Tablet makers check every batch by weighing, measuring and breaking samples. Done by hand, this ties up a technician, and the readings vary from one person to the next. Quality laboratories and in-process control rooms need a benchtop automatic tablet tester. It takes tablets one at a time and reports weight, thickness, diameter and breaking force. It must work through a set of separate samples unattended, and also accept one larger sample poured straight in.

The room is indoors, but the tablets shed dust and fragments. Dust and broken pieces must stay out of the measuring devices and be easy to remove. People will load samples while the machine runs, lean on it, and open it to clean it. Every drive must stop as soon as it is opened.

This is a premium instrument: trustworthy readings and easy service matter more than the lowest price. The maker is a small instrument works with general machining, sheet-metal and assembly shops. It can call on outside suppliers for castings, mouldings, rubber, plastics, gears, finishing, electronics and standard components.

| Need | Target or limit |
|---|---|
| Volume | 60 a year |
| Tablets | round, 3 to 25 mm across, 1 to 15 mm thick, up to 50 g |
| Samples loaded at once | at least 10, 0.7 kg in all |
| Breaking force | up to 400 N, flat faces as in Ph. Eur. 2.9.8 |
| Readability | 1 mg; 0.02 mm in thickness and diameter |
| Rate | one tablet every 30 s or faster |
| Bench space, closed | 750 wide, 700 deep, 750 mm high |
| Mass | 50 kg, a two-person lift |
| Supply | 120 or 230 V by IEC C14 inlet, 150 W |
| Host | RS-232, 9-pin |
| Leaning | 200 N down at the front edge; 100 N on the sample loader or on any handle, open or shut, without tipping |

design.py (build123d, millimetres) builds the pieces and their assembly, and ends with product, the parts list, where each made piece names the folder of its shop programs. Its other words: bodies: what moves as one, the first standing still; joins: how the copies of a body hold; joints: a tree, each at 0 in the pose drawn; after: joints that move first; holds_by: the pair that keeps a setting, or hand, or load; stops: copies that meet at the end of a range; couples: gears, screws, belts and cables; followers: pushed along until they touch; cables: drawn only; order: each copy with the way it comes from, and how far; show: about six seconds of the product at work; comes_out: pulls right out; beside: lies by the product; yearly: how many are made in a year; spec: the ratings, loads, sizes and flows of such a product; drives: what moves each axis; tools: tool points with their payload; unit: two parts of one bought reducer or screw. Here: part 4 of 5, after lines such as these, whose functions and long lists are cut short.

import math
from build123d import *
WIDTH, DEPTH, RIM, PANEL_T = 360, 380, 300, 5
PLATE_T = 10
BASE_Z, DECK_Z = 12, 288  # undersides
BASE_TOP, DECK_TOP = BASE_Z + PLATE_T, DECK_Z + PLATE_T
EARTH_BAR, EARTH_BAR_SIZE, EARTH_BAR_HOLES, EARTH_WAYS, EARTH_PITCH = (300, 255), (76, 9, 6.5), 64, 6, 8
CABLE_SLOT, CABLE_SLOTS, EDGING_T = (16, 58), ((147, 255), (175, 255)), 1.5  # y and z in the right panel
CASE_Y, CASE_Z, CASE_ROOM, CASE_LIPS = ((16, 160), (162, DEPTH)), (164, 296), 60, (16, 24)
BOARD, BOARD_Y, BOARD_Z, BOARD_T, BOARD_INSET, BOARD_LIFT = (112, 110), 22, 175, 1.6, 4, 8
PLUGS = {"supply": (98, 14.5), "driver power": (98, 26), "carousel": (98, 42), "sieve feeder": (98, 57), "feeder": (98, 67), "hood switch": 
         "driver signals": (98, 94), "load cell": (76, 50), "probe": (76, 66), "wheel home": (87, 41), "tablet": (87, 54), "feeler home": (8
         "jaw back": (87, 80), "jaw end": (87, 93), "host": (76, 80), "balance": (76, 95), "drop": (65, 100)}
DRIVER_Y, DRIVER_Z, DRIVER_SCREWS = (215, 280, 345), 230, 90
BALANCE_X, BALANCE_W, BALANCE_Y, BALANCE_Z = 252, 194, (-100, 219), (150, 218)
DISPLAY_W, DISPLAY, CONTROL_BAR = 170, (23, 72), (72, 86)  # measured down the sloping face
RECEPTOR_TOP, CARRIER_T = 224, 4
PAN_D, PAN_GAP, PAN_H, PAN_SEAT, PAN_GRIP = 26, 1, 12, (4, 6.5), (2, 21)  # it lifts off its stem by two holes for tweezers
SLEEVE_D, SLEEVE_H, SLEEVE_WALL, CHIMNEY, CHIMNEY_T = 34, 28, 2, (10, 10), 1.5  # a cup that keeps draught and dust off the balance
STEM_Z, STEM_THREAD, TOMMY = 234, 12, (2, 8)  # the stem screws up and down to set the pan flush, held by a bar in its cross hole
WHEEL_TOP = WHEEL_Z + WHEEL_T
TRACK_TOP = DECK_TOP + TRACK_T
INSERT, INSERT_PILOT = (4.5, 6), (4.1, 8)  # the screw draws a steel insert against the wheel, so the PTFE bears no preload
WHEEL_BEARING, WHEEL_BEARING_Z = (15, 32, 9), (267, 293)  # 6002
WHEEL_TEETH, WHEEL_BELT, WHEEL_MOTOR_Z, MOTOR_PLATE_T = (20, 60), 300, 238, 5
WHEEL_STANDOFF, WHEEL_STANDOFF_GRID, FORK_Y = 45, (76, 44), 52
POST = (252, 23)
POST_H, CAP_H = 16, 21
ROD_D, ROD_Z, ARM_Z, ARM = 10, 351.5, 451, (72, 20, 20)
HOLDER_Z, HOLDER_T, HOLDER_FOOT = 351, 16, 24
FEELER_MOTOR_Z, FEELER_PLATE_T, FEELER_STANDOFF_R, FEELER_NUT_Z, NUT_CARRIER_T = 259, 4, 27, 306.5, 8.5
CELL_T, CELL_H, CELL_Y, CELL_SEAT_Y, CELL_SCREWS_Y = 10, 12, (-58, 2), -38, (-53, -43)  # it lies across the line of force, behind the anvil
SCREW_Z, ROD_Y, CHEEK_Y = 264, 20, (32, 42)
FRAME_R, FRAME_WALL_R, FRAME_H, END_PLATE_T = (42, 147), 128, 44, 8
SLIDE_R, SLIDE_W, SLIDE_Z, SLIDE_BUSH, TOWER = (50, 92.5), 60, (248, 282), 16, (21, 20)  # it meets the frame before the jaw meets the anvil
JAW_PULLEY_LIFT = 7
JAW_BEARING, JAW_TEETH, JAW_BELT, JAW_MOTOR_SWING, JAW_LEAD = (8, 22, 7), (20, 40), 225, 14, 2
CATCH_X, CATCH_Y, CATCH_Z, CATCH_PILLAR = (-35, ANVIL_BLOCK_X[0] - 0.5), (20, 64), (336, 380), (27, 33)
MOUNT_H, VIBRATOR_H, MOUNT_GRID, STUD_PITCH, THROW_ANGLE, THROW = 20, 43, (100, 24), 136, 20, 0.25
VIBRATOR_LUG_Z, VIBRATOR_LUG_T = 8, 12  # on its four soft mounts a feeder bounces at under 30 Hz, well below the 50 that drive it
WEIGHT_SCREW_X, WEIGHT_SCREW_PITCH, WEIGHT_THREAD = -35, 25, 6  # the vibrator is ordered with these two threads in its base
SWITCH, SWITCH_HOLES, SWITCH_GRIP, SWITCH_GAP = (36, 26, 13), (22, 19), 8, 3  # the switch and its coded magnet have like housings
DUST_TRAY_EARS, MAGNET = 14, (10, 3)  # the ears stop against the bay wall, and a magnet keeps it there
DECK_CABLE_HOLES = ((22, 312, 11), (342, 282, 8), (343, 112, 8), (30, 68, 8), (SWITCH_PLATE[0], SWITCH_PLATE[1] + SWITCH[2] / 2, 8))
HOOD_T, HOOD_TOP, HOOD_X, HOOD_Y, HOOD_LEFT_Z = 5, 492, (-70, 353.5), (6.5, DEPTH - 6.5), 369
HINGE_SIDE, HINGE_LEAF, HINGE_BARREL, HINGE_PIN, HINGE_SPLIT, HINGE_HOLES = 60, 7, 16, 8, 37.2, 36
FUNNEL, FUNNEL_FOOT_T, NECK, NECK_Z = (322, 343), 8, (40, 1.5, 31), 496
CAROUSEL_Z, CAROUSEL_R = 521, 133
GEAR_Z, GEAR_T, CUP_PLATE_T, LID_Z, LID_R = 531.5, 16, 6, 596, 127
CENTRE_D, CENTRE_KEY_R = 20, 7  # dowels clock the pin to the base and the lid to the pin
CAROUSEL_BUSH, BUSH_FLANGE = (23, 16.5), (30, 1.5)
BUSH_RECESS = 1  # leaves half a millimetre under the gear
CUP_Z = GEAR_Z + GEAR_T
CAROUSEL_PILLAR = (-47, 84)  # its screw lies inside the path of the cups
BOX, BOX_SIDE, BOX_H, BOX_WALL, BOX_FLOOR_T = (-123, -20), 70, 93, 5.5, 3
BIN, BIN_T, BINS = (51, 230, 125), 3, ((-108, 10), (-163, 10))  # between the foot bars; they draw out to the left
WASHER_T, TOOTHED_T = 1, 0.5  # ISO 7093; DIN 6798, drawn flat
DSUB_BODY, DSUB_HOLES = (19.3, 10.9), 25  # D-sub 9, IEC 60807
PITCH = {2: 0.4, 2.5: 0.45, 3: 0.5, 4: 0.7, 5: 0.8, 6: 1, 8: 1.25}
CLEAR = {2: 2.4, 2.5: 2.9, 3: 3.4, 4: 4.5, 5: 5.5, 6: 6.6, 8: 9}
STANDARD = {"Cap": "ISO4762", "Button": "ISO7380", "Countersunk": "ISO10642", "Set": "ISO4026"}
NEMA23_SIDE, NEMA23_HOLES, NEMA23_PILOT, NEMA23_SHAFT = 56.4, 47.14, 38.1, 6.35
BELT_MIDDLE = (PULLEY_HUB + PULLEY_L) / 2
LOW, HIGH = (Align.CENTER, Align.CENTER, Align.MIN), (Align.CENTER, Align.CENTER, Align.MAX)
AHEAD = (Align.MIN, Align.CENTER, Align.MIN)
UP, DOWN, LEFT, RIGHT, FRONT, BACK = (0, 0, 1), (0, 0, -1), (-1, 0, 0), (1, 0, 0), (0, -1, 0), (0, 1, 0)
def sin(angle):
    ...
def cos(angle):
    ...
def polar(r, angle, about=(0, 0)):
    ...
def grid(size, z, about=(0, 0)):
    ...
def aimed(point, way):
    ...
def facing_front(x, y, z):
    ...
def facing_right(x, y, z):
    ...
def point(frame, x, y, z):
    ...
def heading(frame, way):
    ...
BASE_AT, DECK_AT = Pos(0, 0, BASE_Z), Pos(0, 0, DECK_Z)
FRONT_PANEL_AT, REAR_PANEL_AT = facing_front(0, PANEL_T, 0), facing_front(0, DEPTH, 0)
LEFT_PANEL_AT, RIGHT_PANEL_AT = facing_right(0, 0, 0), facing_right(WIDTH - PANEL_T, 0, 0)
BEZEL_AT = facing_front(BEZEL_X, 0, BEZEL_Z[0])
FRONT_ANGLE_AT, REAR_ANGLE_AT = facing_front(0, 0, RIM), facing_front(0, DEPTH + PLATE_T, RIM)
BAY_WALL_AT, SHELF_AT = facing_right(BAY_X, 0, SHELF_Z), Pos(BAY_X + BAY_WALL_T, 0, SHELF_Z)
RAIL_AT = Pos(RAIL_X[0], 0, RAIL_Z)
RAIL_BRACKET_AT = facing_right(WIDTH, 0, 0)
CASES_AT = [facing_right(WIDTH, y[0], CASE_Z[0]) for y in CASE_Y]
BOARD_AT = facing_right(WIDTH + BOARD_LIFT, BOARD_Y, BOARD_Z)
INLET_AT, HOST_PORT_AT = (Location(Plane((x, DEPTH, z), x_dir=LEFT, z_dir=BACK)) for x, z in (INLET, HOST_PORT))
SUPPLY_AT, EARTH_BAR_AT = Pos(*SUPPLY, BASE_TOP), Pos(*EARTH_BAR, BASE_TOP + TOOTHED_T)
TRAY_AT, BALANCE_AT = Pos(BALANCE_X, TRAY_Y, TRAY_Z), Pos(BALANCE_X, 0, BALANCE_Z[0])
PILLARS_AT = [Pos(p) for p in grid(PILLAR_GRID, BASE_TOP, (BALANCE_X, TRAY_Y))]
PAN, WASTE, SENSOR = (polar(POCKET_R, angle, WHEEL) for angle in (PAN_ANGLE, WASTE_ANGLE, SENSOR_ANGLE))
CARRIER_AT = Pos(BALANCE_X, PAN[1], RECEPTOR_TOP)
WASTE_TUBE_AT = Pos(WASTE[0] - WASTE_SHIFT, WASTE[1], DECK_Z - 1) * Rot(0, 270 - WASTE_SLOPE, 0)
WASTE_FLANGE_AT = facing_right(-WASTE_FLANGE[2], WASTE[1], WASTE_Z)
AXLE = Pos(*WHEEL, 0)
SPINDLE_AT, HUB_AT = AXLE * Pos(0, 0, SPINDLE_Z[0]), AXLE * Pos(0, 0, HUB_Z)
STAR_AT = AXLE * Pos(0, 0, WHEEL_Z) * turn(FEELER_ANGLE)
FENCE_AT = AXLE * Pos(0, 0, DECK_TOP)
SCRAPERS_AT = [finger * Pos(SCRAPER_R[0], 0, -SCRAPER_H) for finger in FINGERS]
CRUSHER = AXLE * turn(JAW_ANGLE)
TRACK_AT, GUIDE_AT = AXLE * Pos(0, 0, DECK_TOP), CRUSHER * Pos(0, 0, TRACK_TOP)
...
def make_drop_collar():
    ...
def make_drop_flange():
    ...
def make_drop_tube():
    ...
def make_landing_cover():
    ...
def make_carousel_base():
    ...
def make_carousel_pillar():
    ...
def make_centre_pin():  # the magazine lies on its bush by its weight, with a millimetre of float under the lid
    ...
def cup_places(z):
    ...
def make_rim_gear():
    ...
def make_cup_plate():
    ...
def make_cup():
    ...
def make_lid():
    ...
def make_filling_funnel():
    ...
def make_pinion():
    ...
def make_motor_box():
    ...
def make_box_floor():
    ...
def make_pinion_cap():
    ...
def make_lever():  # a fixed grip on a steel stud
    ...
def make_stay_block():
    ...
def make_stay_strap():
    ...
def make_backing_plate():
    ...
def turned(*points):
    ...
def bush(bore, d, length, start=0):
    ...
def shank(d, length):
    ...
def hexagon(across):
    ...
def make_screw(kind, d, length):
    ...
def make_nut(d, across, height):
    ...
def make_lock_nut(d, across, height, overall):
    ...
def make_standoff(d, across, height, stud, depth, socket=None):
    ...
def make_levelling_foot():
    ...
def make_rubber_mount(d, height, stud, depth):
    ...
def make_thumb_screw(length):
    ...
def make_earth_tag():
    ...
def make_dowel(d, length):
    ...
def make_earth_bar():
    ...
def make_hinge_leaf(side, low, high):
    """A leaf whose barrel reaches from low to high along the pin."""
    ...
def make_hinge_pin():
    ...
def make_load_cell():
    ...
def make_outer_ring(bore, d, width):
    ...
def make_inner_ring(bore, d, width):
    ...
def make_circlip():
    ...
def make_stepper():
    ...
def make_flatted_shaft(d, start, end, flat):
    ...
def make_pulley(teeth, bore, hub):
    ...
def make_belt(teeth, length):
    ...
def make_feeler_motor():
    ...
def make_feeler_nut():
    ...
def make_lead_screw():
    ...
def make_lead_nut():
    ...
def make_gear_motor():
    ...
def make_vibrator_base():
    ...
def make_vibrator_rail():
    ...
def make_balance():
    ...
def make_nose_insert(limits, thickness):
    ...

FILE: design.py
def make_probe():
    stem = -HOLDER_FOOT - 1
    return turned((2.3, stem), (4, stem), (4, 0), (8, 0), (8, 12), (7, 13), (7, 26), (8, 27), (8, 38), (6, 41), (0, 41), (0, 10), (2.3, 10))


def make_probe_plunger():
    return turned((1.5, 5), (2.25, 5), (2.25, 40), (0, 40), (0, 12), (1.5, 12))


def make_boot(length):
    return turned((0, 0), (5.5, 0), (5.5, 8), (3, length), (0, length))


def make_supply():
    with BuildPart() as supply:
        extrude(span(-79.5, 62.5, -48.5, 48.5), 30)
        extrude(span(0, 79.5, -48.5, 48.5), 1.5)
        extrude(span(0, 77.5, -46, 22), 17)  # terminals
        with Locations((-8.5, 0, 30)):
            with GridLocations(16, 0, 8, 1):
                Box(4, 76, 4, mode=Mode.SUBTRACT)
        tapped(SUPPLY_AT, SUPPLY_SCREWS, through=2.5)
    return supply.part


def make_mains_inlet():
    with BuildPart() as inlet:
        extrude(outline([(15.5, 25.75), (-15.5, 25.75), (-26, 0), (-15.5, -25.75), (15.5, -25.75), (26, 0)], 3), 3)
        extrude(span(-13.55, 13.55, -23.55, 23.55, 2.3), -24)
        extrude(span(-12.3, 12.3, -21.8, -5.2, 2, Plane.XY.offset(3)), -16.5, mode=Mode.SUBTRACT)
        extrude(span(-9, 9, 8, 20, 1), 6)  # rocker
        with Locations((-7, -15.5, -24), (7, -15.5, -24), (0, -11.5, -24)):
            Box(2, 4, 25, align=LOW)
            Box(0.8, 4.8, 8, align=HIGH)
        clearance(INLET_AT, INLET_SCREWS)
    return inlet.part


def make_host_port():
    with BuildPart() as port:
        extrude(span(-15.4, 15.4, -6.25, 6.25, 1), 1)
        extrude(outline([(-8.5, 4), (-7.2, -4), (7.2, -4), (8.5, 4)], 2), 7)
        with BuildSketch():
            RectangleRounded(*DSUB_BODY, 2.5)
        extrude(amount=-10)
        clearance(HOST_PORT_AT, JACK_POSTS)
    return port.part


def make_stepper_driver():
    with BuildPart() as driver:
        extrude(span(-28, 28, -48, 48, 2), 2)
        extrude(span(-28, 28, -40, 40), 33)
        with Locations((0, 0, 33)):
            with GridLocations(8, 0, 6, 1):
                Box(4, 80, 10, mode=Mode.SUBTRACT)  # fins
        drilled([(0, k * DRIVER_SCREWS / 2, 2) for k in (-1, 1)], CLEAR[3], 2)
    return driver.part


def make_fork_sensor():
    with BuildPart() as sensor:
        extrude(span(-13, 13, 0, 8), 3)
        extrude(span(-3.5, 3.5, -20, 0, plane=Plane.XY.offset(-9)), 14)
        extrude(span(-4, 4, -20, -11), -3, mode=Mode.SUBTRACT)
        clearance(FORK_AT, FORK_SCREWS)
    return sensor.part


def make_switch_housing():
    with BuildPart() as housing:
        extrude(span(-SWITCH[0] / 2, SWITCH[0] / 2, 0, SWITCH[1], 2), SWITCH[2])
        with Locations(*[(x, y, SWITCH[2]) for x, y, _ in SWITCH_SEATS]):
            CounterBoreHole(CLEAR[4] / 2, 4.25, SWITCH[2] - SWITCH_GRIP)
    return housing.part


def make_terminal_strip():
    with BuildPart() as strip:
        extrude(span(-24, 24, -6, 6, 1), 5)
        extrude(span(-16, 16, -6, 6), 11)
        clearance(STRIP_AT, STRIP_SCREWS)
    return strip.part


def make_series_resistor():
    with BuildPart() as resistor:
        extrude(span(-4, 12, -5.2, 5.2), 3)
        with Locations((12, -2.54, 2), (12, 2.54, 2)):
            Box(8, 0.8, 0.6, align=AHEAD)
        clearance(RESISTOR_AT, RESISTOR_SCREW)
    return resistor.part


def make_cable_gland():
    with BuildPart() as gland:
        revolve(half_section((0, -8), (6, -8), (6, 5.5), (8.35, 5.5), (8.35, 16), (6, 22), (0, 22)), Axis.Z)
        extrude(hexagon(15), 3.5)
        drilled([(0, 0, 22)], 6.5, 30)
    return gland.part

def make_slot_edging():
    with BuildPart() as edging:
        extrude(cable_slot(EDGING_T), PANEL_T)
        for z in (-EDGING_T, PANEL_T):
            extrude(cable_slot(EDGING_T + 2).moved(Pos(0, 0, z)), EDGING_T)
        extrude(cable_slot(0), 2 * PANEL_T, both=True, mode=Mode.SUBTRACT)
    return edging.part


def make_carousel_bush():
    (d, length), (flange, t) = CAROUSEL_BUSH, BUSH_FLANGE
    return turned((CENTRE_D / 2, -t), (flange / 2, -t), (flange / 2, 0), (d / 2, 0), (d / 2, length - t), (CENTRE_D / 2, length - t))


def make_star_knob():
    with BuildPart() as knob:
        with BuildSketch(Plane.XY.offset(17)) as star:
            Circle(25)
            with PolarLocations(27, 6):
                Circle(8.5, mode=Mode.SUBTRACT)
            fillet(star.vertices(), 2.5)
        extrude(amount=13)
        chamfer(knob.faces().sort_by(Axis.Z)[-1].edges(), 1.5)
        Cylinder(12, 17, align=LOW)
        drilled([aimed((0, 0, 0), DOWN)], 8, 16)
    return knob.part


def places(name):
    return [place for fixings in Fixings.sets if fixings.name == name for place in fixings.places]


def screwed(kind, d, length):
    screw = make_screw(kind, d, length)
    return [place * screw for place in places(f"{kind} screw M{d}x{length}")]


def each(piece, where):
    return [place * piece for place in where]


if __name__ == "__main__":
    BIN_SIDES = [facing_right(x + k * (BIN[0] - BIN_T), y, 0) for x, y in BINS for k in (0, 1)]
    BIN_ENDS = [facing_front(x + BIN_T, y + reach, BIN_T) for x, y in BINS for reach in (BIN_T, BIN[1])]
    WHEEL_BEARINGS = [AXLE * Pos(0, 0, z) for z in WHEEL_BEARING_Z]
    JAW_BEARINGS = [LEAD * Pos(0, 0, FRAME_R[1] - k * JAW_BEARING[2]) for k in (2, 1)]
    MOTOR_PULLEYS = [WHEEL_PULLEYS_AT[0], JAW_PULLEYS_AT[0]]
    MOTOR_SHAFTS = [at * Pos(0, 0, -lift) for at, lift in zip(MOTOR_PULLEYS, (MOTOR_PLATE_T + 1, JAW_PULLEY_LIFT))]
    PLUGGED = places("Round socket")

    assembly = Compound(children=[
        BASE_AT * make_base_plate(),  # Base plate-1
        DECK_AT * make_deck(),  # Deck-1
        FRONT_PANEL_AT * make_front_panel(),  # Front panel-1
        REAR_PANEL_AT * make_rear_panel(),  # Rear panel-1
        LEFT_PANEL_AT * make_left_panel(),  # Left panel-1
        RIGHT_PANEL_AT * make_right_panel(),  # Right panel-1
        BEZEL_AT * make_bezel(),  # Bezel-1
        FRONT_ANGLE_AT * make_front_angle_plate(),  # Front angle plate-1
        REAR_ANGLE_AT * make_rear_angle_plate(),  # Rear angle plate-1
        BAY_WALL_AT * make_bay_wall(),  # Bay wall-1
        SHELF_AT * make_feeder_shelf(),  # Feeder shelf-1
        RAIL_AT * make_guard_rail(),  # Guard rail-1
        RAIL_BRACKET_AT * make_rail_bracket(),  # Rail bracket-1
        BASE_AT * make_front_foot_bar(),  # Front foot bar-1
        BASE_AT * make_rear_foot_bar(),  # Rear foot bar-1
        CASES_AT[0] * make_controller_case(),  # Controller case-1
        CASES_AT[1] * make_driver_case(),  # Driver case-1
        BOARD_AT * make_controller_board(),  # Controller board-1
        WASTE_TUBE_AT * make_waste_tube(),  # Waste tube-1
        WASTE_FLANGE_AT * make_waste_flange(),  # Waste flange-1
        *each(make_bin_side(), BIN_SIDES),  # Bin side
        *each(make_bin_end(), BIN_ENDS),  # Bin end
        *each(make_bin_floor(), [Pos(x + BIN_T, y, 0) for x, y in BINS]),  # Bin floor
        *each(make_levelling_foot(), FEET.places),  # Levelling foot
        *each(make_slot_edging(), [RIGHT_PANEL_AT * Pos(*p, 0) for p in CABLE_SLOTS]),  # Slot edging
        SUPPLY_AT * make_supply(),  # Power supply-1
        EARTH_BAR_AT * make_earth_bar(),  # Earth bar-1
        INLET_AT * make_mains_inlet(),  # Mains inlet-1
        HOST_PORT_AT * make_host_port(),  # Host port-1
        *each(make_standoff(3, 4.75, 6, JACK_POSTS.length, 5, socket=2.85), JACK_POSTS.places),  # Jack post
        *each(make_stepper_driver(), [facing_right(WIDTH, y, DRIVER_Z) for y in DRIVER_Y]),  # Stepper driver
        *each(turned((0, -12), (6, -12), (6, 0), (7.5, 0), (7.5, 5), (6, 5), (6, 14), (0, 14)), PLUGGED),  # Round socket
        *each(turned((6, 6), (8.5, 6), (8.5, 18), (7, 19), (7, 24), (7.8, 25), (7.8, 30), (0, 30), (0, 14), (6, 14)), PLUGGED),  # Round plug
        *each(make_boot(35), [place * Pos(0, 0, 30) for place in PLUGGED]),  # Plug boot

        *each(make_balance_pillar(), PILLARS_AT),  # Balance pillar
        TRAY_AT * make_balance_tray(),  # Balance tray-1
        BALANCE_AT * make_balance(),  # Balance-1
        BALANCE_AT * make_nose_insert(DISPLAY, 1.5),  # Balance display-1
        BALANCE_AT * make_nose_insert(CONTROL_BAR, 2.5),  # Balance control bar-1
        CARRIER_AT * make_pan_carrier(),  # Pan carrier-1
        Pos(*PAN, STEM_Z) * make_pan_stem(),  # Pan stem-1
        Pos(*PAN, TRACK_TOP - PAN_H) * make_pan(),  # Pan-1
        Pos(*PAN, DECK_TOP - SLEEVE_H) * make_draught_sleeve(),  # Draught sleeve-1

        SPINDLE_AT * make_spindle_housing(),  # Spindle housing-1
        WHEEL_BEARINGS[0] * Pos(0, 0, WHEEL_BEARING[2]) * make_bearing_spacer(),  # Bearing spacer-1
        *each(make_outer_ring(*WHEEL_BEARING), WHEEL_BEARINGS),  # Wheel bearing outer ring
        *each(make_inner_ring(*WHEEL_BEARING), WHEEL_BEARINGS),  # Wheel bearing inner ring
        WHEEL_BEARINGS[0] * Pos(0, 0, -1) * make_circlip(),  # Circlip-1
        WHEEL_BEARINGS[1] * Pos(0, 0, WHEEL_BEARING[2]) * turned((14, 0), (16, 0), (16, 5), (11, 5), (10, 2.5), (11, 1.5), (14, 4)),  # Shaft seal-1
        SHAFT_AT * make_wheel_shaft(),  # Wheel shaft-1
        HUB_AT * make_wheel_hub(),  # Wheel hub-1
        SHIM_AT * make_wheel_shim(),  # Wheel shim-1
        STAR_AT * make_star_wheel(),  # Star wheel-1
        *each(make_scraper(), SCRAPERS_AT),  # Scraper
        *each(bush(SCRAPER_SCREWS.d, *INSERT, -INSERT[1]), SCRAPER_INSERTS.places),  # Scraper insert
        AXLE * Pos(0, 0, WHEEL_TOP) * make_wheel_cover(),  # Wheel cover-1
        TRACK_AT * make_track(),  # Track-1
        GUIDE_AT * make_inner_guide(),  # Inner guide-1
        FENCE_AT * make_inlet_fence(),  # Inlet fence-1
        TRACK_POST.places[0] * make_track_post(),  # Track post-1
        Pos(*POST, TRACK_TOP + POST_H) * make_post_cap(),  # Post cap-1
        WHEEL_MOTOR_AT * make_wheel_motor_plate(),  # Wheel motor plate-1
        DISC_AT * make_home_disc(),  # Home disc-1
        FORK_AT * make_fork_sensor(),  # Fork sensor-1
        *each(make_stepper(), [WHEEL_MOTOR_AT, JAW_MOTOR_AT]),  # Stepper motor
        *each(make_flatted_shaft(NEMA23_SHAFT, -10, 21, 15), MOTOR_SHAFTS),  # Stepper shaft
        *each(make_pulley(WHEEL_TEETH[0], NEMA23_SHAFT, 14), MOTOR_PULLEYS),  # Motor pulley
        WHEEL_PULLEYS_AT[1] * make_pulley(WHEEL_TEETH[1], WHEEL_BEARING[0], 30),  # Wheel pulley-1
        WHEEL_BELT_AT * Pos(0, 0, BELT_MIDDLE) * make_belt(WHEEL_TEETH, WHEEL_BELT),  # Wheel belt-1

        COLUMN_AT * make_gauge_column(),  # Gauge column-1
        GUIDE_BLOCK_AT * make_guide_block(),  # Guide block-1
        *each(bush(ROD_D, 14, 10), [COLUMN * Pos(0, 0, z) for z in (ROD_Z, GUIDE_TOP - 13)]),  # Rod bush
        COLUMN * Pos(0, 0, GUIDE_TOP) * turned((5.4, -3), (7, -3), (7, 0), (5, 1), (5, 0)),  # Rod wiper-1
        FEELER_MOTOR_AT * make_feeler_motor_plate(),  # Feeler motor plate-1
        FEELER_MOTOR_AT * make_feeler_motor(),  # Feeler motor-1
        FEELER_MOTOR_AT * turned((0, -10), (4, -10), (4, 49), (3, 50), (0, 50)),  # Feeler screw-1
        KEEP_PIN_AT * make_guide_pin(),  # Guide pin-1
        NUT_CARRIER_AT * make_feeler_nut(),  # Feeler nut-1
        NUT_CARRIER_AT * make_nut_carrier(),  # Nut carrier-1
        ROD_AT * make_feeler_rod(),  # Feeler rod-1
        ARM_AT * make_gauge_arm(),  # Gauge arm-1

        HOLDER_AT * make_probe_holder(),  # Probe holder-1
        PROBE_AT * make_probe(),  # Probe-1
        PROBE_AT * Pos(0, 0, 41) * make_boot(18),  # Probe boot-1
        FEELER_FOOT_AT * make_probe_plunger(),  # Probe plunger-1
        FEELER_FOOT_AT * make_feeler_foot(),  # Feeler foot-1

        FRAME_AT * make_crusher_frame(),  # Crusher frame-1
        END_PLATE_AT * make_crusher_end_plate(),  # Crusher end plate-1
        *each(make_guide_rod(), [END_PLATE_AT * Pos(side * ROD_Y, 0, 0.5) for side in (-1, 1)]),  # Guide rod
        SLIDE_AT * make_jaw_slide(),  # Jaw slide-1
        *each(bush(ROD_D + 0.04, 14, SLIDE_BUSH), [LEAD * Pos(side * ROD_Y, 0, r) for side in (-1, 1) for r in (SLIDE_R[0], SLIDE_R[1] - SLIDE_BUSH)]),  # Slide bush
        JAW_PULLEYS_AT[1] * Pos(0, 0, -FRAME_R[1] - JAW_PULLEY_LIFT) * make_lead_screw(),  # Lead screw-1
        LEAD * Pos(0, 0, SLIDE_R[0]) * make_lead_nut(),  # Lead nut-1
        *each(make_outer_ring(*JAW_BEARING), JAW_BEARINGS),  # Screw bearing outer ring
        *each(make_inner_ring(*JAW_BEARING), JAW_BEARINGS),  # Screw bearing inner ring
        CELL_AT * make_load_cell(),  # Load cell-1
        JAW_AT * make_jaw(),  # Jaw-1
        WIPER_AT * make_jaw_wiper(),  # Jaw wiper-1
        ANVIL_AT * make_anvil(),  # Anvil-1
        ANVIL_AT * facing_right(0, 0, 0) * make_anvil_seal(),  # Anvil seal-1
        ANVIL_BASE_AT * make_anvil_base(),  # Anvil base-1
        ANVIL_BLOCK_AT * make_anvil_block(),  # Anvil block-1
        WASTE_FENCE_AT * make_waste_fence(),  # Waste fence-1
        CATCH_AT * make_catch_block(),  # Catch block-1
        Pos(*CATCH_PILLAR, DECK_TOP) * make_catch_pillar(),  # Catch pillar-1
        JAW_PLATE_AT * make_jaw_motor_plate(),  # Jaw motor plate-1
        JAW_PULLEYS_AT[1] * make_pulley(JAW_TEETH[1], NEMA23_SHAFT, 20),  # Jaw pulley-1
        JAW_BELT_AT * Pos(0, 0, BELT_MIDDLE) * make_belt(JAW_TEETH, JAW_BELT),  # Jaw belt-1

        TROUGHS_AT[0] * make_sieve_trough(),  # Sieve trough-1
        VEE_AT * make_feed_trough(),  # Feed trough-1
        TROUGH_END_AT * make_trough_end(),  # Trough end-1
        TROUGHS_AT[1] * make_trough_cradle(),  # Trough cradle-1
        *each(make_vibrator_base(), VIBRATORS_AT),  # Vibrator base
        *each(make_vibrator_rail(), VIBRATORS_AT),  # Vibrator rail
        *each(make_counterweight(), WEIGHTS_AT),  # Counterweight
        *each(make_rubber_mount(10, MOUNT_H, MOUNTS[0].length, 4.5), places("Feeder mount")),  # Feeder mount
        DUST_TRAY_AT * make_dust_tray(),  # Dust tray-1
        MAGNET_AT * turned((0, 0), (MAGNET[0] / 2, 0), (MAGNET[0] / 2, MAGNET[1]), (0, MAGNET[1])),  # Tray magnet-1
        GUARD_BAR_AT * make_guard_bar(),  # Guard bar-1
        GUARD_AT * make_trough_guard(),  # Trough guard-1
        SPLASH_AT * make_splash_plate(),  # Splash plate-1
        DROP_SLIDE_AT * make_drop_slide(),  # Drop slide-1
        SLIDE_CHEEK_AT * make_slide_cheek(),  # Slide cheek-1
        SLIDE_BLOCK_AT * make_slide_block(),  # Slide block-1
        SENSOR_ARM_AT * make_sensor_arm(),  # Sensor arm-1
        FLAP_AT * make_separating_flap(),  # Separating flap-1
        FLAP_STRIP_AT * make_flap_strip(),  # Flap strip-1
        BRACKET_AT * make_sensor_bracket(),  # Sensor bracket-1
        SWITCH_POST_AT * make_switch_post(),  # Switch post-1
        SWITCH_PLATE_AT * make_switch_plate(),  # Switch plate-1
        SWITCH_AT * make_switch_housing(),  # Hood switch-1
        SWITCH_MAGNET_AT * make_switch_housing(),  # Switch magnet-1

        HOOD_AT * make_hood_shell(),  # Hood shell-1
        HOOD_ENDS_AT[0] * make_hood_front(),  # Hood front-1
        HOOD_ENDS_AT[1] * make_hood_rear(),  # Hood rear-1
        HINGE_BAR_AT * make_hinge_bar(),  # Hinge bar-1
        HINGE_CHEEKS_AT[0] * make_front_hinge_cheek(),  # Front hinge cheek-1
        HINGE_CHEEKS_AT[1] * make_rear_hinge_cheek(),  # Rear hinge cheek-1
        *each(make_hinge_spacer(), HINGE_SPACERS_AT),  # Hinge spacer
        *each(make_hinge_leaf(-1, -HINGE_SIDE / 2, HINGE_SPLIT - HINGE_SIDE / 2), HINGES_AT),  # Hinge fixed leaf
        *each(make_hinge_leaf(1, HINGE_SPLIT - HINGE_SIDE / 2 + 0.2, HINGE_SIDE / 2), HINGES_AT),  # Hinge moving leaf
        *each(make_hinge_pin(), HINGES_AT),  # Hinge pin
        STOP_AT * make_hood_stop(),  # Hood stop-1
        HANDLE_AT * make_handle(),  # Handle-1
        FUNNEL_AT * make_funnel_foot(),  # Funnel foot-1
        FUNNEL_AT * make_funnel_collar(),  # Funnel collar-1
        Pos(*FUNNEL, NECK_Z) * make_funnel_neck(),  # Funnel neck-1
        Pos(*FUNNEL, NECK_Z + NECK[2]) * make_funnel_cone(),  # Funnel cone-1
        CHUTE_AT * make_funnel_chute(),  # Funnel chute-1
        DROP_COLLAR_AT * make_drop_collar(),  # Drop collar-1
        DROP_FLANGE_AT * make_drop_flange(),  # Drop flange-1
        DROP_TUBE_AT * make_drop_tube(),  # Drop tube-1
        LANDING_AT * make_landing_cover(),  # Landing cover-1

        CAROUSEL_BASE_AT * make_carousel_base(),  # Carousel base-1
        Pos(*CAROUSEL_PILLAR, HOOD_TOP) * make_carousel_pillar(),  # Carousel pillar-1
        CENTRE_PIN_AT * make_centre_pin(),  # Centre pin-1
        GEAR_AT * Pos(0, 0, BUSH_RECESS) * make_carousel_bush(),  # Carousel bush-1
        GEAR_AT * make_rim_gear(),  # Rim gear-1
        CUP_PLATE_AT * make_cup_plate(),  # Cup plate-1
        *each(make_cup(), [TURRET * Pos(p) for p in cup_places(CUP_Z)]),  # Cup
        LID_AT * make_lid(),  # Lid-1
        Pos(*FILL, LID_Z + PLATE_T) * make_filling_funnel(),  # Filling funnel-1
        LID_AT * Pos(0, 0, PLATE_T) * make_star_knob(),  # Star knob-1
        PINION_AT * make_pinion(),  # Pinion-1
        GEAR_MOTOR_AT * make_gear_motor(),  # Gear motor-1
        PINION_AT * Pos(0, 0, -2 - BOX_WALL) * make_flatted_shaft(6, -5.9, 21, 12),  # Gear motor shaft-1
        BOX_AT * make_motor_box(),  # Motor box-1
        BOX_FLOOR_AT * make_box_floor(),  # Box floor-1
        STRIP_AT * make_terminal_strip(),  # Terminal strip-1
        RESISTOR_AT * make_series_resistor(),  # Series resistor-1
        *each(make_cable_gland(), GLANDS.places),  # Cable gland
        PINION_CAP_AT * make_pinion_cap(),  # Pinion cap-1
        LEVER_AT * make_lever(),  # Lever-1
        *each(turned(*shank(6, LEVER_STUD.length), (3, 0), (0, 0)), LEVER_STUD.places),  # Lever stud
        STAY_AT * make_stay_block(),  # Stay block-1
        STRAP_AT * make_stay_strap(),  # Stay strap-1
        BACKING_AT * make_backing_plate(),  # Backing plate-1

        *each(turned((0, -30), (4, -30), (4, 0), (0, 0)), places("Inductive sensor")),  # Inductive sensor
        *each(turned((0, -30), (4, -30), (4, 0), (0, 0)), places("Optical sensor")),  # Optical sensor
        *each(make_standoff(3, 5.5, BOARD_LIFT, 6, 5), BOARD_STANDOFFS.places),  # Board standoff
        *each(make_standoff(4, 7, WHEEL_STANDOFF, 8, 8), WHEEL_STANDOFFS.places),  # Wheel motor standoff
        *each(make_standoff(3, 5.5, DECK_Z - FEELER_MOTOR_Z - FEELER_PLATE_T, 6, 7), FEELER_STANDOFFS.places),  # Feeler motor standoff
        *each(make_standoff(4, 7, CASE_ROOM, 8, 9), places("Case standoff")),  # Case standoff
        *each(make_thumb_screw(LOCK_SCREWS.length), LOCK_SCREWS.places),  # Hood thumb screw
        *each(make_thumb_screw(STAY_SCREW.length), STAY_SCREW.places),  # Stay thumb screw
        *each(make_thumb_screw(FLAP_SCREW.length), FLAP_SCREW.places),  # Flap thumb screw
        *each(make_thumb_screw(SPLASH_SCREW.length), places("Deck thumb screw")),  # Deck thumb screw
        *each(turned(*shank(4, BRASS_SCREW.length), (2, 0), (4.5, 0), (4.5, 5), (3.5, 6), (0, 6)), BRASS_SCREW.places),  # Brass screw
        *each(turned((2, -0.9), (2.7, -0.9), (2.7, 0), (3.95, 0), (3.95, 2), (2, 2)), places("Clinch nut")),  # Clinch nut
        *each(turned((0, 0), (1.5, 0), (1.5, 14.64), (1.15, 15), (0, 15)), places("Trough stud")),  # Trough stud
        *each(make_earth_tag(), places("Earth tag")),  # Earth tag
        *each(bush(4.3, 8, TOOTHED_T), places("Toothed washer")),  # Toothed washer
        *each(make_lock_nut(3, 5.5, 2.4, 4), places("Lock nut M3")),  # Lock nut M3
        *each(make_lock_nut(4, 7, 3.2, 5), places("Lock nut M4")),  # Lock nut M4
        *each(bush(4.3, 12, WASHER_T), places("Washer M4")),  # Washer M4
        *each(bush(5.3, 15, WASHER_T), places("Washer M5")),  # Washer M5
        *each(make_nut(4, 7, 3.2), places("Nut M4")),  # Nut M4
        *each(make_nut(8, 13, 6.8), BEARING_NUT.places),  # Nut M8
        *each(make_nut(8, 13, 4), places("Sensor nut")),  # Sensor nut
        *each(bush(2.4, 4, DRIVE_PIN.length, -DRIVE_PIN.length), DRIVE_PIN.places),  # Drive pin
        *each(bush(1.5, ROD_PIN.d, ROD_PIN.length, -ROD_PIN.length), ROD_PIN.places),  # Rod pin
        *each(make_dowel(ARM_KEY.d, ARM_KEY.length), ARM_KEY.places),  # Arm key
        *each(make_dowel(4, 16), places("Dowel")),  # Dowel
        *each(make_dowel(2, 6), places("Disc pin")),  # Disc pin
        *each(make_dowel(3, 10), places("Key pin")),  # Key pin
        *each(make_dowel(8, 16), places("Index pin")),  # Index pin
        *screwed("Button", 3, 6),  # Button screw M3x6
        *screwed("Button", 3, 8),  # Button screw M3x8
        *screwed("Button", 3, 12),  # Button screw M3x12
        *screwed("Button", 4, 6),  # Button screw M4x6
        *screwed("Button", 4, 8),  # Button screw M4x8
        *screwed("Button", 4, 10),  # Button screw M4x10
        *screwed("Button", 4, 12),  # Button screw M4x12
        *screwed("Button", 4, 16),  # Button screw M4x16
        *screwed("Button", 4, 20),  # Button screw M4x20
        *screwed("Button", 4, 25),  # Button screw M4x25
        *screwed("Button", 5, 12),  # Button screw M5x12
        *screwed("Button", 5, 16),  # Button screw M5x16
        *screwed("Button", 5, 40),  # Button screw M5x40
        *screwed("Cap", 2.5, 12),  # Cap screw M2.5x12
        *screwed("Cap", 3, 10),  # Cap screw M3x10
        *screwed("Cap", 3, 16),  # Cap screw M3x16
        *screwed("Cap", 4, 10),  # Cap screw M4x10
        *screwed("Cap", 4, 12),  # Cap screw M4x12
        *screwed("Cap", 4, 16),  # Cap screw M4x16
        *screwed("Countersunk", 2.5, 14),  # Countersunk screw M2.5x14
        *screwed("Countersunk", 3, 8),  # Countersunk screw M3x8
        *screwed("Countersunk", 3, 12),  # Countersunk screw M3x12
        *screwed("Countersunk", 3, 14),  # Countersunk screw M3x14
        *screwed("Countersunk", 3, 16),  # Countersunk screw M3x16
        *screwed("Countersunk", 3, 20),  # Countersunk screw M3x20
        *screwed("Countersunk", 3, 25),  # Countersunk screw M3x25
        *screwed("Countersunk", 3, 30),  # Countersunk screw M3x30
        *screwed("Countersunk", 3, 45),  # Countersunk screw M3x45
        *screwed("Countersunk", 4, 14),  # Countersunk screw M4x14
        *screwed("Countersunk", 4, 16),  # Countersunk screw M4x16
        *screwed("Countersunk", 4, 20),  # Countersunk screw M4x20
        *screwed("Countersunk", 4, 25),  # Countersunk screw M4x25
        *screwed("Countersunk", 4, 40),  # Countersunk screw M4x40
        *screwed("Countersunk", 5, 10),  # Countersunk screw M5x10
        *screwed("Countersunk", 5, 16),  # Countersunk screw M5x16
        *screwed("Countersunk", 5, 20),  # Countersunk screw M5x20
        *screwed("Countersunk", 5, 25),  # Countersunk screw M5x25
        *screwed("Countersunk", 5, 60),  # Countersunk screw M5x60
        *screwed("Countersunk", 6, 20),  # Countersunk screw M6x20
        *screwed("Set", 3, 4),  # Set screw M3x4
        *screwed("Set", 3, 5),  # Set screw M3x5
        *screwed("Set", 3, 6),  # Set screw M3x6
        *screwed("Set", 4, 5),  # Set screw M4x5
        *screwed("Set", 5, 12),  # Set screw M5x12
    ])


def made(material, finish, *names):
    return {name: {"folder": name.lower().replace(" ", "_"), "material": material, "finish": finish} for name in names}


def thread(male, d, start, end, pitch=None):
    """A thread between two points, or between two heights on the piece's axis."""
    start, end = ([0, 0, p] if isinstance(p, (int, float)) else list(p) for p in (start, end))
    return {"male": male, "d": d, "pitch": pitch or PITCH[d], "from": start, "to": end}


def threads_for(at, fixings, depth):
    """The tapped holes that these fixings go into."""
    return [thread(False, fixings.d, point(place, 0, 0, -fixings.grip), point(place, 0, 0, -fixings.grip - depth))
            for place in within(at, fixings)]


def bought(name, material, finish, grams, *threads, **more):
    return {"bought": name, "material": material, "finish": finish, "grams": grams, **({"threads": list(threads)} if threads else {}), **more}


def copies(name, count):
    return [f"{name}-{k + 1}" for k in range(count)]


def named(*sets):
    return [name for fixings in sets for name in fixings.names]


def put(*names, way=UP, travel=150, **more):
    return {"put": [name if name[0] == "@" or name[-1].isdigit() and "-" in name else f"{name}-1" for name in names], "from": list(way), "travel": travel, **more}


def under_hood(name, drop):
    """In through the hood's open underside, along to its left wall, and up by this much."""
    return {"put": [name], "path": [[0, 0, -drop]] * bool(drop) + [[160, 0, 0], [0, 0, -220]]}


def fit(*sets):
    return [put(*fixings.names, way=fixings.out, travel=fixings.length + 4) for fixings in sets]


def group(name, *steps, way=UP, travel=150):
    """Builds a group aside, then puts it in."""
    flat = [step for item in steps for step in (item if isinstance(item, list) else [item])]
    return [{"group": name, "steps": flat}, put(f"@{name}", way=way, travel=travel)]


def members(steps):
    return [name for step in steps for name in (members(step["steps"]) if "group" in step else step["put"]) if name[0] != "@"]


def cable(d, *stations, finish="black rubber"):
    """A cable through these points, which lie on the frame unless a body's name goes with them."""
    stations = [station if isinstance(station[0], str) else ("frame", station) for station in stations]
    path = [Vector(*p) for _, p in stations]
    legs = [(b - a).normalized() for a, b in zip(path, path[1:])]
    ways = [(a + b).normalized() for a, b in zip([legs[0], *legs], [*legs, legs[-1]])]
    return {"d": d, "finish": finish, "through": [[body, [round(v, 1) for v in p], [round(v, 3) for v in way]] for (body, _), p, way in zip(stations, path, ways)]}


def to_board(plug, aside=0):
    """From inside the cabinet through the front slot to a plug on the board."""
    rank = sorted(PLUGS, key=lambda name: PLUGS[name][::-1]).index(plug)
    y, z = CABLE_SLOTS[0][0] + (3.5 if rank % 2 else -3.5), CABLE_SLOTS[0][1] + (rank // 2 - 4) * 6 + aside
    x, plug_y, plug_z = point(BOARD_AT, PLUGS[plug][0], PLUGS[plug][1] + aside, BOARD_T + 7)
    return [(WIDTH - 20, y, z), (WIDTH - 6, y, z), (WIDTH + 6, y, z), (WIDTH + 22, y, z), (WIDTH + 44, (y + plug_y) / 2, (z + plug_z) / 2), (x + 8, plug_y, plug_z), (x, plug_y, plug_z)]


def harness(d, plug, *stations, aside=0, finish="grey plastic"):
    """A cable from these points on to its plug on the board."""
    way = to_board(plug, aside)
    x, y, z = way[0]
    side = math.copysign(18, stations[-1][1] - y)
    return cable(d, *stations, (x - 20, y + side, z), *way, finish=finish)


def to_driver(k, z):
    """From inside the cabinet through the rear slot to a driver's terminals."""
    y, face = CABLE_SLOTS[1][0], WIDTH + 33
    over = [(face + 15, DRIVER_Y[k] - 60, z), (face + 15, DRIVER_Y[k] - 30, z)] if k else []
    return [(WIDTH - 20, y, z), (WIDTH - 6, y, z), (WIDTH + 6, y, z), (face - 4, y, z), (face + 15, y + 20, z), *over, (face + 12, DRIVER_Y[k] - 8, z), (face, DRIVER_Y[k], z)]


def to_drivers(plug, z):
    """From the board to the first driver, and on from each driver to the next."""
    way, face = to_board(plug), WIDTH + 33
    links = [cable(3, (face, a, z - 5), (face + 13, a + 10, z - 5), (face + 13, b - 10, z - 5), (face, b, z - 5), finish="grey plastic") for a, b in zip(DRIVER_Y, DRIVER_Y[1:])]
    return [cable(4, *way[::-1], (WIDTH - 36, (way[0][1] + CABLE_SLOTS[1][0]) / 2, (way[0][2] + z) / 2), *to_driver(0, z), finish="grey plastic"), *links]


def through_deck(hole, dx=0, dy=0):
    x, y, _ = DECK_CABLE_HOLES[hole]
    return [(x + dx, y + dy, z) for z in (DECK_TOP + 6, DECK_TOP, DECK_Z, DECK_Z - 6)]


def lead_of(sensor, length=12):
    return [point(sensor, 0, 0, 0), point(sensor, 0, 0, length)]


def from_strip(x, gland, dx):
    """From a pole of the terminal strip out through one of the motor box's glands."""
    centre = GLANDS.places[gland].position
    return [("hood", p) for p in (point(STRIP_AT, x, 6, 8), *[(centre.X + dx, centre.Y + y, centre.Z) for y in (-14, -6, 10, 26)])]


def on_hood(*points):
    return [("hood", p) for p in points]


def from_earth_bar(way, side):
    x, z = (way - (EARTH_WAYS - 1) / 2) * EARTH_PITCH, EARTH_BAR_SIZE[2] / 2
    return [point(EARTH_BAR_AT, x, side * y, z + rise) for y, rise in ((EARTH_BAR_SIZE[1] / 2, 0), (13, 1), (24, 12))]


def onto(terminal):
    x, y, z = TERMINALS[terminal]
    return [(x + 10, y, z + 26), (x, y, z + 10), (x, y, z)]


OUTWARD, INWARD = heading(CRUSHER, RIGHT), heading(CRUSHER, LEFT)
THROWS = [heading(at, (cos(THROW_ANGLE), 0, sin(THROW_ANGLE))) for at in VIBRATORS_AT]
TERMINALS = [point(SUPPLY_AT, 71, -40.75 + 9.5 * k, 17) for k in range(7)]  # live, neutral, earth, minus twice, plus twice
TAGS = [[point(tags.places[0], *p) for p in ((16, 0, 2), (24, 0, 2), (36, 0, 14))] for tags in EARTH_TAGS]
EARTH_LINKS = [(2, -1, [(230, 235, 90), (60, 240, 90)]), (0, -1, [(305, 190, 35), (305, 60, 35)]), (1, 1, [(300, 315, 62)]),  # tag, side of the bar, by way of
               (3, 1, [(315, 305, 66)]), (5, 1, [(338, 345, 200)])]
TABS = [[point(INLET_AT, x, y, z) for z in (-32, -44)] for x, y in ((7, -15.5), (-7, -15.5), (0, -11.5))]
CELL_WAY = [*[point(CELL_AT, CELL_T / 2, CELL_Y[0] - y, CELL_H / 2) for y in (0, 6)], *through_deck(3)[1:]]
COIL, COIL_R, COIL_PITCH, COIL_TURNS = (-44, 360, 514), 15, 7, 7
COILED = [(COIL[0] + k * COIL_PITCH / 6, *polar(COIL_R, 180 - 60 * k, COIL[1:])) for k in range(6 * COIL_TURNS + 1)]
PROBE_TOP = point(PROBE_AT, 0, 0, 59)

STEPPER = "hybrid stepper motor 24 V 2.8 A, 1.2 N m, NEMA 23 flange, D shaft"
FEELER_STEPPER = "lead screw stepper motor NEMA 17 x 34, 0.26 N m, Tr8 x 1, 50 long, with nut"
LEAD_SCREW = "lead screw Tr12 x 2 with machined end and flanged bronze nut"
GEAR_MOTOR = "gear motor 37 mm, 24 V, 60 rpm, 0.5 N m"
VIBRATOR = "electromagnetic vibrator, linear feeder actuator 24 V 12 W, 50 Hz"
BALANCE = "top-loading precision balance 12 V 6 W, 110 g by 0.1 mg, RS-232"
PROBE = "spring-loaded potentiometric displacement probe, 18 mm, stem 8"
ROUND_PLUG = "circular connector M12 x 1, 8 poles, cable plug with boot"
SCREW_BEARING = "angular contact ball bearing 708, 8 x 22 x 7"
TORQUE_HINGE = "torque hinge 60 x 60, left, 5 N m, for M6"

PIECES = {
    **made("aluminium 6061-T6", "aluminium", "Base plate", "Deck", "Front panel", "Rear panel", "Left panel", "Right panel", "Bezel",
           "Front angle plate", "Rear angle plate", "Bay wall", "Feeder shelf", "Balance pillar", "Pan carrier", "Pan stem", "Pan", "Draught sleeve",
           "Spindle housing", "Bearing spacer", "Wheel hub", "Star wheel", "Wheel cover", "Wheel motor plate", "Gauge column", "Guide block",
           "Feeler motor plate", "Nut carrier", "Gauge arm", "Probe holder", "Crusher frame", "Crusher end plate", "Jaw slide", "Anvil block",
           "Catch block", "Catch pillar", "Jaw motor plate", "Splash plate", "Slide block", "Sensor arm", "Sensor bracket", "Switch post", "Switch plate", "Funnel foot",
           "Funnel collar", "Drop collar", "Carousel base", "Carousel pillar", "Centre pin", "Motor box", "Box floor", "Pinion cap", "Stay block", "Backing plate",
           "Hinge bar", "Hinge spacer", "Front hinge cheek", "Rear hinge cheek", "Anvil base", "Rail bracket", "Front foot bar", "Rear foot bar"),
    **made("aluminium 6061-T6", "black anodised aluminium", "Guard bar", "Stay strap", "Hood stop"),
    **made("stainless steel 304", "stainless steel", "Guard rail", "Waste tube", "Waste flange", "Track", "Home disc", "Wheel shim", "Sieve trough", "Feed trough",
           "Trough end", "Trough cradle", "Trough guard", "Slide cheek", "Handle", "Funnel neck", "Funnel cone", "Funnel chute", "Drop flange", "Drop tube",
           "Landing cover", "Flap strip"),
    **made("stainless steel 430", "stainless steel", "Dust tray"),
    **made("stainless steel 303", "stainless steel", "Wheel shaft", "Track post", "Feeler rod", "Pinion"),
    **made("stainless steel 420", "ground steel", "Jaw", "Anvil", "Feeler foot"),
    **made("hardened shaft steel", "ground steel", "Guide rod", "Guide pin"),
    **made("mild steel S235", "zinc steel", "Balance tray", "Counterweight"),
    **made("aluminium 5052-H32", "black paint", "Controller case", "Driver case"),
    **made("acrylic", "#4a3214 clear", "Hood shell", "Hood front", "Hood rear"),
    **made("acrylic", "clear", "Cup"),
    **made("ABS", "black plastic", "Bin side", "Bin end", "Bin floor"),
    **made("PTFE", "white plastic", "Scraper"),
    **made("silicone", "white rubber", "Separating flap"),
    **made("foam", "white rubber", "Anvil seal"),
    **made("acetal (POM)", "white plastic", "Inner guide", "Inlet fence", "Waste fence", "Drop slide", "Jaw wiper", "Post cap", "Lever"),
    **made("acetal (POM)", "black plastic", "Rim gear"),
    **made("PVC", "#7d858f plastic", "Cup plate", "Lid", "Filling funnel"),
    **made("FR4", "green plastic", "Controller board"),

    **{f.name: {"bought": f"{STANDARD[f.name.split()[0]]} {f.name.split()[-1]}"} for f in Fixings.sets if f.name.split()[0] in STANDARD},
    "Lock nut M3": {"bought": "ISO10511 M3"},
    "Lock nut M4": {"bought": "ISO10511 M4"},
    "Nut M4": {"bought": "ISO4032 M4"},
    "Nut M8": {"bought": "ISO4032 M8"},
    "Lever stud": {"bought": "ROD M6x25"},
    "Cable gland": {"bought": "GLAND M12"},
    "Sensor nut": {"bought": "ISO4035 M8x1"},
    "Clinch nut": {"bought": "CLINCH M4"},
    "Trough stud": {"bought": "STUD M3x15"},
    "Dowel": {"bought": "ISO2338 4x16"},
    "Disc pin": {"bought": "ISO2338 2x6"},
    "Key pin": {"bought": "ISO2338 3x10"},
    "Arm key": {"bought": "ISO2338 3x16"},
    "Index pin": {"bought": "ISO2338 8x16"},
    "Tray magnet": {"bought": "MAGNET 10x3"},
    "Hinge fixed leaf": bought(TORQUE_HINGE, "zinc", "black paint", 101),
    "Hinge moving leaf": bought(TORQUE_HINGE, "zinc", "black paint", 83),
    "Hinge pin": bought(TORQUE_HINGE, "steel", "steel", 23),
    "Wheel bearing outer ring": {"bought": "BEARING 6002"},
    "Wheel bearing inner ring": {"bought": "BEARING 6002"},
    "Screw bearing outer ring": bought(SCREW_BEARING, "steel", "steel", 9),
    "Screw bearing inner ring": bought(SCREW_BEARING, "steel", "steel", 3),
    "Drive pin": bought("spring pin ISO 8752, 4 x 28", "spring steel", "blackened steel", 2),
    "Rod pin": bought("spring pin ISO 8752, 2.5 x 12", "spring steel", "blackened steel", 0.3),
    "Circlip": bought("external circlip DIN 471, 15 x 1", "spring steel", "blackened steel", 0.7, flexible=True),
    "Scraper insert": bought("self-tapping threaded insert M2.5 x 6, outside 4.5 x 0.5", "stainless steel", "stainless steel", 0.4,
                             thread(True, INSERT[0], 0, -INSERT[1], -0.5), thread(False, SCRAPER_SCREWS.d, 0, -INSERT[1])),
    "Shaft seal": bought("radial shaft seal 20 x 32 x 5, NBR", "rubber NBR", "black rubber", 4),
    "Rod wiper": bought("rod wiper 10 x 14 x 3, NBR", "rubber NBR", "black rubber", 0.3),
    "Rod bush": bought("sintered bronze bush 10 x 14 x 10", "sintered bronze", "bronze", 5),
    "Slide bush": bought("sintered bronze bush 10 x 14 x 16", "sintered bronze", "bronze", 8),
    "Carousel bush": bought("flanged polymer plain bush 20 x 23 x 16.5", "PA6", "grey plastic", 3),
    "Levelling foot": bought("levelling foot with a rigid base of 50 and rubber pad, M8 x 16", "steel", "black plastic", 55, thread(True, 8, 0, -FEET.length)),
    "Feeder mount": bought("rubber buffer 10 x 20, 40 Shore A, 7.5 N/mm, M4 stud and M4 socket", "rubber NR", "black rubber", 4, thread(True, 4, 0, -6), thread(False, 4, MOUNT_H, MOUNT_H - 4.5)),
    "Board standoff": bought("hexagon standoff M3 x 8, male and female", "brass", "nickel", 2, thread(True, 3, 0, -6), thread(False, 3, 8, 3)),
    "Feeler motor standoff": bought("hexagon standoff M3 x 25, male and female", "steel", "zinc steel", 5, thread(True, 3, 0, -6), thread(False, 3, 25, 18)),
    "Wheel motor standoff": bought("hexagon standoff M4 x 45, male and female", "steel", "zinc steel", 15, thread(True, 4, 0, -8), thread(False, 4, 45, 37)),
    "Case standoff": bought("hexagon standoff M4 x 60, male and female", "steel", "zinc steel", 20, thread(True, 4, 0, -8), thread(False, 4, 60, 51)),
    "Hood thumb screw": bought("knurled thumb screw M4 x 12", "stainless steel", "stainless steel", 9, thread(True, 4, 0, -12)),
    "Flap thumb screw": bought("knurled thumb screw M4 x 12", "stainless steel", "stainless steel", 9, thread(True, 4, 0, -12)),
    "Stay thumb screw": bought("knurled thumb screw M4 x 25", "stainless steel", "stainless steel", 10, thread(True, 4, 0, -25)),
    "Deck thumb screw": bought("knurled thumb screw M4 x 35", "stainless steel", "stainless steel", 11, thread(True, 4, 0, -35)),
    "Brass screw": bought("knurled brass screw M4 x 6", "brass", "brass", 4, thread(True, 4, 0, -6)),
    "Jack post": bought("D-sub jack post, UNC 4-40 socket, M3 x 6 stud", "brass", "nickel", 1, thread(True, 3, 0, -6)),
    "Star knob": bought("aluminium star knob DIN 6336, 50, M8", "aluminium", "polished aluminium", 60, thread(False, 8, 0, 16)),
    "Slot edging": bought("rubber grommet strip for a 5 mm panel", "rubber EPDM", "black rubber", 3),
    "Washer M4": bought("large washer ISO7093 M4, 12 x 1", "stainless steel", "stainless steel", 0.8),
    "Washer M5": bought("large washer ISO7093 M5, 15 x 1", "stainless steel", "stainless steel", 1.2),
    "Terminal strip": bought("terminal strip, 7 poles, 24 V", "PA6", "white plastic", 9),
    "Series resistor": bought("power resistor 47 ohms, 20 W, TO-220", "epoxy", "black plastic", 2),
    "Earth tag": bought("ring terminal M4 for the earth wire", "copper", "tin", 1),
    "Toothed washer": bought("serrated lock washer DIN 6798 A, M4", "stainless steel", "stainless steel", 0.2),
    "Earth bar": bought("brass earth bar, 6 ways with clamping screws", "brass", "brass", 35),
    "Power supply": bought("enclosed power supply 24 V 150 W, 6.5 A, 159 x 97 x 30", "aluminium", "aluminium", 480, *threads_for(SUPPLY_AT, SUPPLY_SCREWS, 2.5)),
    "Mains inlet": bought("IEC appliance inlet with switch and fuse, C14, 10 A, screwed", "PA6", "black plastic", 30),
    "Host port": bought("D-sub 9 panel socket, RS-232", "steel", "nickel", 8),
    "Round socket": bought("circular connector M12 x 1, 8 poles, panel socket", "brass", "brass", 14, thread(True, 12, 0, -12, 1), thread(True, 12, 6, 14, 1)),
    "Round plug": bought(ROUND_PLUG, "brass", "brass", 22, thread(False, 12, 6, 14, 1)),
    "Plug boot": bought(ROUND_PLUG, "rubber", "black rubber", 2),
    "Stepper driver": bought("stepper driver 24 V, 4 A, step and direction, TB6600 type: current in ENA turns it off", "aluminium", "black paint", 200),
    "Stepper motor": bought(STEPPER, "steel", "black paint", 694),
    "Stepper shaft": bought(STEPPER, "stainless steel 303", "ground steel", 6),
    "Motor pulley": bought("timing pulley HTD 3M, 20 teeth, 9 mm belt, bore 6.35", "aluminium 6061", "aluminium", 11, thread(False, 3, (3.2, 0, 3.75), (7, 0, 3.75))),
    "Jaw pulley": bought("timing pulley HTD 3M, 40 teeth, 9 mm belt, bore 6.35", "aluminium 6061", "aluminium", 43, thread(False, 3, (3.2, 0, 3.75), (10, 0, 3.75))),
    "Wheel pulley": bought("timing pulley HTD 3M, 60 teeth, 9 mm belt, bore 15", "aluminium 6061", "aluminium", 90, thread(False, 3, (7.5, 0, 3.75), (15, 0, 3.75))),
    "Wheel belt": bought("timing belt round-tooth 3 mm, 9 wide, endless, 300 long, 100 teeth", "rubber", "black rubber", 6, flexible=True),
    "Jaw belt": bought("timing belt round-tooth 3 mm, 9 wide, endless, 225 long, 75 teeth", "rubber", "black rubber", 4.5, flexible=True),
    "Feeler motor": bought(FEELER_STEPPER, "steel", "black paint", 220, *threads_for(FEELER_MOTOR_AT, FEELER_MOTOR_SCREWS, 4.5)),
    "Feeler screw": bought(FEELER_STEPPER, "stainless steel 303", "stainless steel", 22),
    "Feeler nut": bought(FEELER_STEPPER, "brass", "brass", 15, *threads_for(NUT_CARRIER_AT, FEELER_NUT_SCREWS, 3.5)),
    "Lead screw": bought(LEAD_SCREW, "stainless steel 303", "stainless steel", 80, thread(True, 8, FRAME_R[1], FRAME_R[1] + JAW_PULLEY_LIFT)),
    "Lead nut": bought(LEAD_SCREW, "bronze", "bronze", 35),
    "Gear motor": bought(GEAR_MOTOR, "steel", "zinc steel", 163, *threads_for(GEAR_MOTOR_AT, GEAR_MOTOR_SCREWS, 3)),
    "Gear motor shaft": bought(GEAR_MOTOR, "steel", "steel", 7),
    "Vibrator base": bought(VIBRATOR, "steel", "black paint", 640, *[thread(False, 4, p, (*p[:2], p[2] + 8)) for p in grid(MOUNT_GRID, VIBRATOR_LUG_Z)],
                            *threads_for(VIBRATORS_AT[0], WEIGHT_SCREWS[0], WEIGHT_THREAD)),
    "Vibrator rail": bought(VIBRATOR, "aluminium", "aluminium", 70),
    "Balance": bought(BALANCE, "aluminium", "#ecebe6 paint", 3950, *threads_for(BALANCE_AT, CARRIER_SCREW, 6), *threads_for(BALANCE_AT, BALANCE_SCREWS, 10)),
    "Balance display": bought(BALANCE, "acrylic", "#16201c plastic", 15),
    "Balance control bar": bought(BALANCE, "ABS", "#85858c plastic", 6),
    "Probe": bought(PROBE, "brass", "brass", 55),
    "Probe boot": bought(PROBE, "rubber", "black rubber", 1),
    "Probe plunger": bought(PROBE, "stainless steel", "ground steel", 4, thread(False, 3, 5, 12)),
    "Load cell": bought("single-point shear-beam load cell 1 kN, 2 mV/V, compensated for off-centre load, 60 x 12 x 10", "stainless steel", "stainless steel", 50,
                        *threads_for(CELL_AT, CELL_SCREWS, CELL_T)),
    "Inductive sensor": bought("inductive sensor M8 x 1, 2 mm on all metals, 12 V, NPN", "stainless steel", "stainless steel", 10, thread(True, 8, 0, -30, 1)),
    "Optical sensor": bought("optical sensor M8 x 1 with background suppression, 30 mm, spot of 1 mm, 12 V, NPN", "stainless steel", "stainless steel", 10, thread(True, 8, 0, -30, 1)),
    "Fork sensor": bought("optical fork sensor 12 V, NPN", "PBT", "black plastic", 3),
    "Hood switch": bought("coded magnetic safety sensor 36 x 26 x 13, two reed contacts 24 V 0.4 A, closed within 5 mm and open beyond 15", "PBT", "black plastic", 20),
    "Switch magnet": bought("coded magnet 36 x 26 x 13 for the safety sensor, fitted in line with it", "PBT", "black plastic", 18),
}

PIN_L = LID_Z - CAROUSEL_Z - PLATE_T
for piece, planned in {
    "Pan carrier": [thread(False, 4, (PAN[0] - BALANCE_X, 0, 0), (PAN[0] - BALANCE_X, 0, CARRIER_T))],
    "Pan stem": [thread(True, 4, -1.5, -STEM_THREAD)],
    "Deck": threads_for(DECK_AT, TRACK_POST, PLATE_T),
    "Track post": [thread(True, 5, -1.5, -TRACK_POST.length), thread(True, 5, POST_H + 1.5, POST_H + 9)],
    "Post cap": [thread(False, 5, 0, 11)],
    "Centre pin": [thread(True, 8, PIN_L + 2, PIN_L + 22)],
}.items():
    PIECES[piece]["threads"] = planned


def feeder(k, carrier, *welded):
    vibrator = group(f"vibrator {k + 1}", put(f"Vibrator base-{k + 1}", f"Vibrator rail-{k + 1}"), put(f"Counterweight-{k + 1}", way=heading(WEIGHTS_AT[k], LEFT), travel=60),
                     fit(WEIGHT_SCREWS[k]), way=DOWN, travel=30)
    return group(f"feeder {k + 1}", put(carrier), put(*STUDS[k].names, travel=20), *welded, vibrator, fit(STUD_NUTS[k], MOUNTS[k])) + fit(MOUNT_SCREWS[k])


def earth_stud(k):
    return fit(EARTH_SCREWS[k], EARTH_WASHERS[k], EARTH_TAGS[k], EARTH_NUTS[k]) if k < len(EARTH_NUTS) else fit(EARTH_WASHERS[k], EARTH_TAGS[k], EARTH_SCREWS[k])


def bearing(name, k, way):
    return put(f"{name} outer ring-{k}", f"{name} inner ring-{k}", way=way, travel=60)


def scraper_steps(k):
    return group(f"scraper {k}", put(f"Scraper-{k}"), put(f"Scraper insert-{k}", travel=10), way=DOWN, travel=20)


def bin_steps(k):
    return group(f"bin {k}", put(f"Bin floor-{k}"), put(f"Bin end-{2 * k - 1}", f"Bin end-{2 * k}"), put(f"Bin side-{2 * k - 1}", way=LEFT, travel=20),
                 put(f"Bin side-{2 * k}", way=RIGHT, travel=20), way=LEFT, travel=200)


# Each bearing is pressed on by its inner ring while the shaft's collar lies on the anvil; the set then slides into the housing
SHAFT_SET = group("wheel shaft", put("Wheel shaft"), bearing("Wheel bearing", 2, DOWN), put("Bearing spacer", way=DOWN, travel=60), bearing("Wheel bearing", 1, DOWN),
                  put("Circlip", way=DOWN, travel=30))
SPINDLE = group("spindle", put("Spindle housing"), SHAFT_SET, put("Shaft seal"), way=DOWN)
WHEEL_DRIVE = [
    put("Wheel pulley", way=DOWN, travel=40), *fit(PULLEY_SCREWS[1], WHEEL_STANDOFFS),
    *group("wheel motor", put("Wheel motor plate"), put("Stepper motor", "Stepper shaft", way=DOWN, travel=40), fit(WHEEL_MOTOR_SCREWS), put("Motor pulley"),
           fit(PULLEY_SCREWS[0]), put("Fork sensor"), fit(FORK_SCREWS), way=DOWN),
    put("Wheel belt", in_place="threaded"), *fit(WHEEL_PLATE_SCREWS)]  # the endless belt is slipped over its pulleys while the motor plate is slack
SLIDE = group("jaw slide", put("Jaw slide"), put("Slide bush-1", "Slide bush-3", way=INWARD, travel=30), put("Slide bush-2", "Slide bush-4", way=OUTWARD, travel=30),
              put("Lead screw", "Lead nut", way=INWARD), fit(JAW_NUT_SCREWS), way=INWARD)
CRUSHER_STEPS = group(
    "crusher", put("Crusher frame"), fit(FRAME_DOWELS), bearing("Screw bearing", 1, OUTWARD), bearing("Screw bearing", 2, OUTWARD), SLIDE, fit(BEARING_NUT),
    put("Crusher end plate", way=INWARD, travel=20), fit(END_PLATE_SCREWS), put(*copies("Guide rod", 2), way=INWARD), fit(ROD_SCREWS, LIMIT_SENSORS, SENSOR_NUTS[1]),
    group("jaw motor", put("Jaw motor plate"), put("Stepper motor-2", "Stepper shaft-2", way=INWARD, travel=40), fit(JAW_MOTOR_SCREWS),
          put("Motor pulley-2", way=OUTWARD, travel=30), fit(PULLEY_SCREWS[2]), way=OUTWARD),
    fit(JAW_PLATE_SCREWS), put("Jaw pulley", way=OUTWARD, travel=30), fit(PULLEY_SCREWS[3]),
    put("Jaw belt", in_place="threaded"), way=DOWN)  # slipped on with its pulley, then tightened by the motor plate's slots
GAUGE_STEPS = [
    put("Gauge column"), *fit(COLUMN_SCREWS, FEELER_SENSOR, SENSOR_NUTS[0], FEELER_STANDOFFS),
    *group("feeler drive", put("Feeler motor plate"), put("Feeler motor", "Feeler screw", "Feeler nut", way=DOWN, travel=70), fit(FEELER_MOTOR_SCREWS),
           put("Guide pin"), put("Nut carrier"), fit(FEELER_NUT_SCREWS), put("Feeler rod"), fit(ROD_PIN), way=DOWN, travel=200),
    *fit(FEELER_PLATE_SCREWS),
    *group("rod guide", put("Guide block"), put("Rod bush-1", way=DOWN, travel=20), put("Rod bush-2"), put("Rod wiper")),
    *fit(BLOCK_SCREWS, ARM_KEY)]
